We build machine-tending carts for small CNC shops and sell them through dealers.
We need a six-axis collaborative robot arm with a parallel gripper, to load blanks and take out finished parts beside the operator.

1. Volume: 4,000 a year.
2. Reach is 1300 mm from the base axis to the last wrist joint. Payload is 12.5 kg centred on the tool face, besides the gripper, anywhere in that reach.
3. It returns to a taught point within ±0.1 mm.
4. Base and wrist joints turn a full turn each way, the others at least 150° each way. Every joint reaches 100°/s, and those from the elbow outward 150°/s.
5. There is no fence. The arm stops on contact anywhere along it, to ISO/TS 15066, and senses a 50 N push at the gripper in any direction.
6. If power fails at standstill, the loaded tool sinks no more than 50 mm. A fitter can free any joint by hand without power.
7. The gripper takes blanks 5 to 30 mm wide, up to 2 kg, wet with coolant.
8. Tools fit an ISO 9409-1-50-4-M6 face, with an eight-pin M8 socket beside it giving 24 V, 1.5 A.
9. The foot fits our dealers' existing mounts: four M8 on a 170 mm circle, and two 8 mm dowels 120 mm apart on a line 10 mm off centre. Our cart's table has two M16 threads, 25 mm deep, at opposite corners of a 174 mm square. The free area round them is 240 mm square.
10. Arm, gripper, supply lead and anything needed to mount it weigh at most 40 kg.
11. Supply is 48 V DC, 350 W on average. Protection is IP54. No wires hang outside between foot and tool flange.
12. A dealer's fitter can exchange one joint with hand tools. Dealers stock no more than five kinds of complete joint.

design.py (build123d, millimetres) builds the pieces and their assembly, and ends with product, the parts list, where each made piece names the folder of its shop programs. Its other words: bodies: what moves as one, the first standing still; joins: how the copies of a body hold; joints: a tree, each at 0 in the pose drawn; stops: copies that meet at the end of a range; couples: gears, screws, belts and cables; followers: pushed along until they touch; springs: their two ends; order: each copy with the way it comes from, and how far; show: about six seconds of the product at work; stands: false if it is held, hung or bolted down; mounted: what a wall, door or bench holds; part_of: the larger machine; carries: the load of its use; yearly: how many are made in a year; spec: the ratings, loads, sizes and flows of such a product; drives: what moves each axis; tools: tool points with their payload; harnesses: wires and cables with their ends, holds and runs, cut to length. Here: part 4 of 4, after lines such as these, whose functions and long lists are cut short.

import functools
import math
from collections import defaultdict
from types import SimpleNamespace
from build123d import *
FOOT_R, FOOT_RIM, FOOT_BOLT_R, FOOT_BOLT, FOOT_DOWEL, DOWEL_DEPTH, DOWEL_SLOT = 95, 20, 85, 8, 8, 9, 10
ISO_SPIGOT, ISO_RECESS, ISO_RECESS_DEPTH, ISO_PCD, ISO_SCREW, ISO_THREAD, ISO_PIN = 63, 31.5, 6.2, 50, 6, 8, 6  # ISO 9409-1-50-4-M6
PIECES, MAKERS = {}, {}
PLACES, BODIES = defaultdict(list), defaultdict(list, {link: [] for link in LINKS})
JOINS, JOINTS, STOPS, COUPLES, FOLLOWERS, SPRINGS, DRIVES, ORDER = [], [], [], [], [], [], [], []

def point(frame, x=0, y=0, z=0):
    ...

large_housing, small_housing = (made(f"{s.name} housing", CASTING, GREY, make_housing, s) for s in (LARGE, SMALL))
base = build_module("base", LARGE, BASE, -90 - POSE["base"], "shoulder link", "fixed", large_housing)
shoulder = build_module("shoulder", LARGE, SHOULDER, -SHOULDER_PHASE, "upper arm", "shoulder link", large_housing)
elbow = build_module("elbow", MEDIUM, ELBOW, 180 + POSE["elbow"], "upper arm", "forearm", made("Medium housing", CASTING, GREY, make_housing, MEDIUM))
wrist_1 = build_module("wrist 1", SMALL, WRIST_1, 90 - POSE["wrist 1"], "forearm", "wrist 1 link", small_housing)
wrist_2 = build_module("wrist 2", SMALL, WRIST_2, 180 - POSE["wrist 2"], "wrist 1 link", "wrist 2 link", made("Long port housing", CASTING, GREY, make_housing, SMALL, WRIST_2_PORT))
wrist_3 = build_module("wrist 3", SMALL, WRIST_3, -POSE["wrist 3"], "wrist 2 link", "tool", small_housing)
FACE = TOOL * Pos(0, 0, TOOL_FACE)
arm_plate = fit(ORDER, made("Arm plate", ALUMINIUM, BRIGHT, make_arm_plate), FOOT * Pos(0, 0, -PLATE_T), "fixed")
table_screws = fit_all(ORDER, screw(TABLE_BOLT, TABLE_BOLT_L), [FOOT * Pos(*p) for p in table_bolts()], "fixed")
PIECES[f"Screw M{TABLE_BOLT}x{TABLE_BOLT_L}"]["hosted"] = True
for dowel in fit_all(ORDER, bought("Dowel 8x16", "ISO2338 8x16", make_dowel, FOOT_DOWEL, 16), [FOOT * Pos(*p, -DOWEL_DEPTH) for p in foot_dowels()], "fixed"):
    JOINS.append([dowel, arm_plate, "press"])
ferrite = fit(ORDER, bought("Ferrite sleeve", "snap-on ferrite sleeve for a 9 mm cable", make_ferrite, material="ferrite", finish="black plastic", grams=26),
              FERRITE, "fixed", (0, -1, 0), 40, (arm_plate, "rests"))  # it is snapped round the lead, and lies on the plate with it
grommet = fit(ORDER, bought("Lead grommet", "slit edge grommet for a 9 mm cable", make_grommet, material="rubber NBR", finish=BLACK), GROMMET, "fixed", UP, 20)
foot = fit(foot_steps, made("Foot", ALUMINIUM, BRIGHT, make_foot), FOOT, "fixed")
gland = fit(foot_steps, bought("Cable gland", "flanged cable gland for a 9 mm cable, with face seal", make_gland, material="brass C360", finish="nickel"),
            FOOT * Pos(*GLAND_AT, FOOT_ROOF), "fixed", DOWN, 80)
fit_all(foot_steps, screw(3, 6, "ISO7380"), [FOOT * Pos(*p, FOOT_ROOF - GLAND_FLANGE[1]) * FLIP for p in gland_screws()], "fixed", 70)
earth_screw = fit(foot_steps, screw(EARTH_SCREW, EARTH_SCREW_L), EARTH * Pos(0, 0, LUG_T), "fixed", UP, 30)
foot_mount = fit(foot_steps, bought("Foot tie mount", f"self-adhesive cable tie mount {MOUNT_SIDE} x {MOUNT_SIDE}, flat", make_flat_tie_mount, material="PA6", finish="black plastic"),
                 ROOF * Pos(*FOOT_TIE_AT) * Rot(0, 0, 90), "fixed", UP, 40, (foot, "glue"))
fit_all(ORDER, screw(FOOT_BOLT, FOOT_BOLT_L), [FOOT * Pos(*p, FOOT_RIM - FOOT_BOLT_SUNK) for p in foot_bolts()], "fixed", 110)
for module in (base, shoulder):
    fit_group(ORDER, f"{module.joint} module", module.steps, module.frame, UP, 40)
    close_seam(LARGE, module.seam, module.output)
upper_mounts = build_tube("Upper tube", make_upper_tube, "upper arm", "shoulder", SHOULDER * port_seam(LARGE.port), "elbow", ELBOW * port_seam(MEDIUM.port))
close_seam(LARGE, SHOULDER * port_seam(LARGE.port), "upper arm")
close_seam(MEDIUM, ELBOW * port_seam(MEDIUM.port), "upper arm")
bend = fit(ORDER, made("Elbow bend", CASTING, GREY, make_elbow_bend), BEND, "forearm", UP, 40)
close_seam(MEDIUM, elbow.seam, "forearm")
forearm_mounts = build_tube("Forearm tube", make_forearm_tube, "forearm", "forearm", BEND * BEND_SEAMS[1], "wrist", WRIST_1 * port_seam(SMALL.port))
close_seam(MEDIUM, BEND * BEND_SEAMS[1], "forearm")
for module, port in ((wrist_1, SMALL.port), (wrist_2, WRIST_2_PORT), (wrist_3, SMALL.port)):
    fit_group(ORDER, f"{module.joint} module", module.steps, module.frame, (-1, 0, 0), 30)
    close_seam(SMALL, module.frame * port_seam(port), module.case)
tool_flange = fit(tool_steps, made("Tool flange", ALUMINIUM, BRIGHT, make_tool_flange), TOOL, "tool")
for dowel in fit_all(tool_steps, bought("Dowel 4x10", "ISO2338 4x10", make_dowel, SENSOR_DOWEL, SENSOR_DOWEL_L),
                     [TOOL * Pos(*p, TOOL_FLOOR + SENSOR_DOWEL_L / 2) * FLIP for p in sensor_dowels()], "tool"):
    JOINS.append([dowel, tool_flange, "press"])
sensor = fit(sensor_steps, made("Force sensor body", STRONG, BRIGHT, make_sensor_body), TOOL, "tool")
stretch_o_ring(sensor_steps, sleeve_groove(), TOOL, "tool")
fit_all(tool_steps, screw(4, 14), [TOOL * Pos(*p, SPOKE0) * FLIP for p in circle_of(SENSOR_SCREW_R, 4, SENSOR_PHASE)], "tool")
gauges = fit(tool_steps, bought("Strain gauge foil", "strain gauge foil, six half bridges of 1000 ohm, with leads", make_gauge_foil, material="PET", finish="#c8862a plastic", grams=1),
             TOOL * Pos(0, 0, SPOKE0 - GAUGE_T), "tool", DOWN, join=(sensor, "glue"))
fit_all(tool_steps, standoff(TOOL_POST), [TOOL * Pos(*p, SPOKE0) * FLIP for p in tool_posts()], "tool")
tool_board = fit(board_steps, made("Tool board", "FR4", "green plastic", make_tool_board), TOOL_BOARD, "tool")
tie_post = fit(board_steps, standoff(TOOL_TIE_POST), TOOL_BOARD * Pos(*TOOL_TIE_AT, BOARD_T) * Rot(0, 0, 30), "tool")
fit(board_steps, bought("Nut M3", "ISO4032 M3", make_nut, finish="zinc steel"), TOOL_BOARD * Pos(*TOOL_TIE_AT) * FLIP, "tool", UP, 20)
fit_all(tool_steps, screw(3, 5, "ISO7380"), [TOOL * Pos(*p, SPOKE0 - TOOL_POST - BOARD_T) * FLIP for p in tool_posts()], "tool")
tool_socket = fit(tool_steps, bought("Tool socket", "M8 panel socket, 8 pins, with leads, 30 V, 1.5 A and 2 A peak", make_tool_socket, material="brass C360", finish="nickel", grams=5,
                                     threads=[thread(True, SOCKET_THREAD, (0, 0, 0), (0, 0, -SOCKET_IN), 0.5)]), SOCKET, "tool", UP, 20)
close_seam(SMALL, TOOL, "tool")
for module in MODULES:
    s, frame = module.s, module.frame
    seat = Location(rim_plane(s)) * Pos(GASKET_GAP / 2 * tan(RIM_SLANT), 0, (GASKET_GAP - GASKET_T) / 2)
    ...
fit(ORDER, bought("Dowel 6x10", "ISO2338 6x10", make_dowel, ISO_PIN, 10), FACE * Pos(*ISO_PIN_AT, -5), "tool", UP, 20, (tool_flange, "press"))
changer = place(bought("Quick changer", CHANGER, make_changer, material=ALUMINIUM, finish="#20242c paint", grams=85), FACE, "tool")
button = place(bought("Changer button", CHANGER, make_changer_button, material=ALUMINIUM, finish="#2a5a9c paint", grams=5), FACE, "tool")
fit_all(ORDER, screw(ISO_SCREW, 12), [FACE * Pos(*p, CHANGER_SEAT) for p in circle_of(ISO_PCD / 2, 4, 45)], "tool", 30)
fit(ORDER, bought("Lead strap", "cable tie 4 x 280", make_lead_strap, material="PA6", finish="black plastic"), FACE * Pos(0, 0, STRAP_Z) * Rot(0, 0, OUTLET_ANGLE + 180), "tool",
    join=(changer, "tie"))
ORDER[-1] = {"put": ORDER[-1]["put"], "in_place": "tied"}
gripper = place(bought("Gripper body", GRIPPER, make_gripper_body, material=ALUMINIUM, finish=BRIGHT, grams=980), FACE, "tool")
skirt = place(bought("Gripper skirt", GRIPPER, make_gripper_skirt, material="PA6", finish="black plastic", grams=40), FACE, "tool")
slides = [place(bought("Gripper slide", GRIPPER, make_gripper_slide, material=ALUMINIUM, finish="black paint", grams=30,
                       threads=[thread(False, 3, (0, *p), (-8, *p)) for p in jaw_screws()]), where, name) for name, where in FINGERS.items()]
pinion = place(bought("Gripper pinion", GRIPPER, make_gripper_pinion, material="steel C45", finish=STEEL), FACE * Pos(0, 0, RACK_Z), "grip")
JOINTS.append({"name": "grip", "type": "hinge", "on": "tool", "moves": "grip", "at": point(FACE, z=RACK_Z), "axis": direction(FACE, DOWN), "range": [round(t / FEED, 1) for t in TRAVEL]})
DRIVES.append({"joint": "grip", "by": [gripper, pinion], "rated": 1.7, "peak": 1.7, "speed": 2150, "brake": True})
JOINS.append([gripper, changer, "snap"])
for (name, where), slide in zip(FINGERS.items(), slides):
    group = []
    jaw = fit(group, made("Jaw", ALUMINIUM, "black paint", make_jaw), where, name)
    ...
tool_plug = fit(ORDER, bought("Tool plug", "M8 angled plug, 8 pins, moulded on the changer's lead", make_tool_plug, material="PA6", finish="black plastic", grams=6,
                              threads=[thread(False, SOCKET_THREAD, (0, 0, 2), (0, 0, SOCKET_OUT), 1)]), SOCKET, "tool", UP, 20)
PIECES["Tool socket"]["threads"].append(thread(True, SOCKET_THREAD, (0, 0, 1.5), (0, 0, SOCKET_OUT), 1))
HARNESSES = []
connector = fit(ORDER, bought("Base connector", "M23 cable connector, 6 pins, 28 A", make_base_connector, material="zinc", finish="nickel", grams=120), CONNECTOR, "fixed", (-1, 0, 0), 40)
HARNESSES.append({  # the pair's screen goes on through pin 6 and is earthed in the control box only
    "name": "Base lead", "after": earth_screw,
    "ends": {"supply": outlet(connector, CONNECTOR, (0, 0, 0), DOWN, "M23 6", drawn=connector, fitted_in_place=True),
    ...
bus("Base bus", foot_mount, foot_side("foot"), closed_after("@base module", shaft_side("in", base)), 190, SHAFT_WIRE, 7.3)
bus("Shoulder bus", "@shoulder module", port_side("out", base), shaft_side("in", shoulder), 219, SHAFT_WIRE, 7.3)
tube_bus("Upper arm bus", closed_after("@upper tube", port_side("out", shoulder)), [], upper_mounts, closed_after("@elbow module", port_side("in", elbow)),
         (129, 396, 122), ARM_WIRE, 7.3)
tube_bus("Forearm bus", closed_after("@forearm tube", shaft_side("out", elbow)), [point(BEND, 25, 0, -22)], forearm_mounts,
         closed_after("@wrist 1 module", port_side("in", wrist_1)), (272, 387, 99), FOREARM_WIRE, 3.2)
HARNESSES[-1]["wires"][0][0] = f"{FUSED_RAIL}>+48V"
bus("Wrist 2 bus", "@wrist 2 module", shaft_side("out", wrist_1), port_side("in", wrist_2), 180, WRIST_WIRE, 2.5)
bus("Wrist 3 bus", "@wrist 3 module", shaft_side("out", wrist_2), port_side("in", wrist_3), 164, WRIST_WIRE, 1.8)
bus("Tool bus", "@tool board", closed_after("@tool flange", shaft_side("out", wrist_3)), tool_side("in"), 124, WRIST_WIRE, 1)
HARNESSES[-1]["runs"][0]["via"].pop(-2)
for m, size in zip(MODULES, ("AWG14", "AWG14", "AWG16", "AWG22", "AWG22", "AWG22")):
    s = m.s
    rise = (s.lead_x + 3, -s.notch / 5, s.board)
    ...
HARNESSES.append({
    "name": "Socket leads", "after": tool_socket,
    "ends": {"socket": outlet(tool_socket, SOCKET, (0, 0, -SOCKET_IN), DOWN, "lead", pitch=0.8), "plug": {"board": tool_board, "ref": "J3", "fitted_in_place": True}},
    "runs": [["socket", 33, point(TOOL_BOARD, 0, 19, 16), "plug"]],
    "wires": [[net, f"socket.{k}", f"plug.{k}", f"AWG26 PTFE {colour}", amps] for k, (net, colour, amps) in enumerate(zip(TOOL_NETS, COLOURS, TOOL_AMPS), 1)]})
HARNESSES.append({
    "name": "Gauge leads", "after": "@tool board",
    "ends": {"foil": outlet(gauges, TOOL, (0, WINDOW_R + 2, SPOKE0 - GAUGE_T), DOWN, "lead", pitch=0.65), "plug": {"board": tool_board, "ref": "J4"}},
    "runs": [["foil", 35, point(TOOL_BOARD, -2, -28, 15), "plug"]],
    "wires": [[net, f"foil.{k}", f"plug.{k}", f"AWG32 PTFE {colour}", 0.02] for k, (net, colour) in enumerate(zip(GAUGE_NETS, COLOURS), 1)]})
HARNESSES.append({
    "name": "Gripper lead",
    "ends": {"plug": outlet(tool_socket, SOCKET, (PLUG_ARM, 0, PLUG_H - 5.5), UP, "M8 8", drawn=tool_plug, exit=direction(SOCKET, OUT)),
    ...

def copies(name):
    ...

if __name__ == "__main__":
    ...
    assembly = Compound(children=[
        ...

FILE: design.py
        *copies("Medium wave generator"),  # Medium wave generator
        *copies("O ring 92"),  # O ring 92
        *copies("Screw M4x25"),  # Screw M4x25
        *copies("Circlip 25"),  # Circlip 25
        *copies("Medium slide ring"),  # Medium slide ring
        *copies("Medium output flange"),  # Medium output flange
        *copies("Lip seal 25x32"),  # Lip seal 25x32
        *copies("O ring 64"),  # O ring 64
        *copies("Medium cable tube"),  # Medium cable tube
        *copies("Screw M4x10"),  # Screw M4x10
        *copies("Medium heat post"),  # Medium heat post
        *copies("Gap pad 14"),  # Gap pad 14
        *copies("Medium drive board"),  # Medium drive board
        *copies("Medium output encoder hub"),  # Medium output encoder hub
        *copies("Set screw M3x6"),  # Set screw M3x6
        *copies("Medium tube bush"),  # Medium tube bush
        *copies("Medium cover plate"),  # Medium cover plate
        *copies("Standoff 8"),  # Standoff 8
        *copies("Standoff 14"),  # Standoff 14
        *copies("Small housing"),  # Small housing
        *copies("Small stator"),  # Small stator
        *copies("Small rotor shaft"),  # Small rotor shaft
        *copies("Small magnet rotor"),  # Small magnet rotor
        *copies("Bearing 6804 inner ring"),  # Bearing 6804 inner ring
        *copies("Bearing 6804 outer ring"),  # Bearing 6804 outer ring
        *copies("Wave spring 32x1"),  # Wave spring 32x1
        *copies("Small rear plate"),  # Small rear plate
        *copies("Small brake collar"),  # Small brake collar
        *copies("Friction washer 20"),  # Friction washer 20
        *copies("Small star wheel"),  # Small star wheel
        *copies("Small pressure plate"),  # Small pressure plate
        *copies("Clutch spring 28"),  # Clutch spring 28
        *copies("Small rotor encoder hub"),  # Small rotor encoder hub
        *copies("Snap ring 25"),  # Snap ring 25
        *copies("Small bearing retainer"),  # Small bearing retainer
        *copies("Key 3"),  # Key 3
        *copies("Small flexspline"),  # Small flexspline
        *copies("Small roller bearing inner race"),  # Small roller bearing inner race
        *copies("Small circular spline"),  # Small circular spline
        *copies("Small roller bearing outer race"),  # Small roller bearing outer race
        *copies("Small wave generator"),  # Small wave generator
        *copies("O ring 65"),  # O ring 65
        *copies("Screw M3x20"),  # Screw M3x20
        *copies("Circlip 20"),  # Circlip 20
        *copies("Small slide ring"),  # Small slide ring
        *copies("Small output flange"),  # Small output flange
        *copies("Lip seal 20x26"),  # Lip seal 20x26
        *copies("O ring 43"),  # O ring 43
        *copies("Small cable tube"),  # Small cable tube
        *copies("Small drive board"),  # Small drive board
        *copies("Small output encoder hub"),  # Small output encoder hub
        *copies("Bearing 6703 inner ring"),  # Bearing 6703 inner ring
        *copies("Bearing 6703 outer ring"),  # Bearing 6703 outer ring
        *copies("Small tube bush"),  # Small tube bush
        *copies("Small cover plate"),  # Small cover plate
        *copies("Bearing holder 23"),  # Bearing holder 23
        *copies("Standoff 6"),  # Standoff 6
        *copies("Standoff 10"),  # Standoff 10
        *copies("Long port housing"),  # Long port housing
        *copies("Arm plate"),  # Arm plate
        *copies("Screw M16x30"),  # Screw M16x30
        *copies("Dowel 8x16"),  # Dowel 8x16
        *copies("Ferrite sleeve"),  # Ferrite sleeve
        *copies("Lead grommet"),  # Lead grommet
        *copies("Foot"),  # Foot
        *copies("Cable gland"),  # Cable gland
        *copies("Button screw M3x6"),  # Button screw M3x6
        *copies("Screw M4x6"),  # Screw M4x6
        *copies("Foot tie mount"),  # Foot tie mount
        *copies("Screw M8x20"),  # Screw M8x20
        *copies("Large clamp half"),  # Large clamp half
        *copies("Screw M6x20"),  # Screw M6x20
        *copies("Large seam band"),  # Large seam band
        *copies("Upper tube"),  # Upper tube
        *copies("Shoulder tube end"),  # Shoulder tube end
        *copies("Upper tube tie mount"),  # Upper tube tie mount
        *copies("Elbow tube end"),  # Elbow tube end
        *copies("Medium clamp half"),  # Medium clamp half
        *copies("Screw M5x16"),  # Screw M5x16
        *copies("Medium seam band"),  # Medium seam band
        *copies("Elbow bend"),  # Elbow bend
        *copies("Forearm tube"),  # Forearm tube
        *copies("Forearm tube end"),  # Forearm tube end
        *copies("Forearm tube tie mount"),  # Forearm tube tie mount
        *copies("Wrist tube end"),  # Wrist tube end
        *copies("Countersunk screw M3x10"),  # Countersunk screw M3x10
        *copies("Small seam band"),  # Small seam band
        *copies("Tool flange"),  # Tool flange
        *copies("Dowel 4x10"),  # Dowel 4x10
        *copies("Force sensor body"),  # Force sensor body
        *copies("O ring 82"),  # O ring 82
        *copies("Screw M4x14"),  # Screw M4x14
        *copies("Strain gauge foil"),  # Strain gauge foil
        *copies("Tool board"),  # Tool board
        *copies("Standoff 16"),  # Standoff 16
        *copies("Nut M3"),  # Nut M3
        *copies("Tool socket"),  # Tool socket
        *copies("Large cap gasket"),  # Large cap gasket
        *copies("Large cap"),  # Large cap
        *copies("Medium cap gasket"),  # Medium cap gasket
        *copies("Medium cap"),  # Medium cap
        *copies("Small cap gasket"),  # Small cap gasket
        *copies("Small cap"),  # Small cap
        *copies("Dowel 6x10"),  # Dowel 6x10
        *copies("Quick changer"),  # Quick changer
        *copies("Changer button"),  # Changer button
        *copies("Screw M6x12"),  # Screw M6x12
        *copies("Lead strap"),  # Lead strap
        *copies("Gripper body"),  # Gripper body
        *copies("Gripper skirt"),  # Gripper skirt
        *copies("Gripper slide"),  # Gripper slide
        *copies("Gripper pinion"),  # Gripper pinion
        *copies("Jaw"),  # Jaw
        *copies("Jaw pad"),  # Jaw pad
        *copies("Screw M3x12"),  # Screw M3x12
        *copies("Tool plug"),  # Tool plug
        *copies("Base connector"),  # Base connector
    ])

product = {
    "name": "Six-axis collaborative robot arm, 1300 mm reach, with parallel gripper",
    "yearly": 4000,
    "pieces": PIECES,
    "bodies": dict(BODIES),
    "joins": JOINS,
    "joints": JOINTS,
    "stops": STOPS,
    "couples": COUPLES,
    "followers": FOLLOWERS,
    "springs": SPRINGS,
    "drives": DRIVES,
    "tools": [{"on": tool_flange, "at": point(FACE), "payload_kg": 12.5}],
    "harnesses": HARNESSES,
    "order": ORDER,
    "show": [
        {"move": {"base": 30, "shoulder": -42, "elbow": 2, "wrist 1": 40, "wrist 3": 45, "grip": 165}, "seconds": 1.2},
        {"move": {"shoulder": -56, "elbow": -2, "wrist 1": 58}, "seconds": 0.5},
        {"move": {"grip": 50}, "seconds": 0.3},
        {"move": {"base": -40, "shoulder": -25, "elbow": 20, "wrist 1": 5, "wrist 2": -80, "wrist 3": -20}, "seconds": 1.2},
        {"move": {"base": -120, "shoulder": -66, "elbow": 48, "wrist 1": 18, "wrist 2": 0, "wrist 3": -90}, "seconds": 1.2},
        {"move": {"shoulder": -76, "elbow": 44, "wrist 1": 32}, "seconds": 0.5},
        {"move": {"grip": 165}, "seconds": 0.3},
        {"move": {"base": 0, "shoulder": 0, "elbow": 0, "wrist 1": 0, "wrist 3": 0, "grip": 0}, "seconds": 1.6}],
    "carries": [{"on": [tool_flange], "newtons": 123}],
    "stands": False,
    "mounted": [arm_plate, *table_screws],
    "part_of": "machine tending cart",
    "spec": {"grams": 36000, "volts": 48, "watts": 350, "ip": 54,
             "mates": [[tool_flange, f"PCD {ISO_PCD}"], [foot, f"PCD {2 * FOOT_BOLT_R}"]]},
}
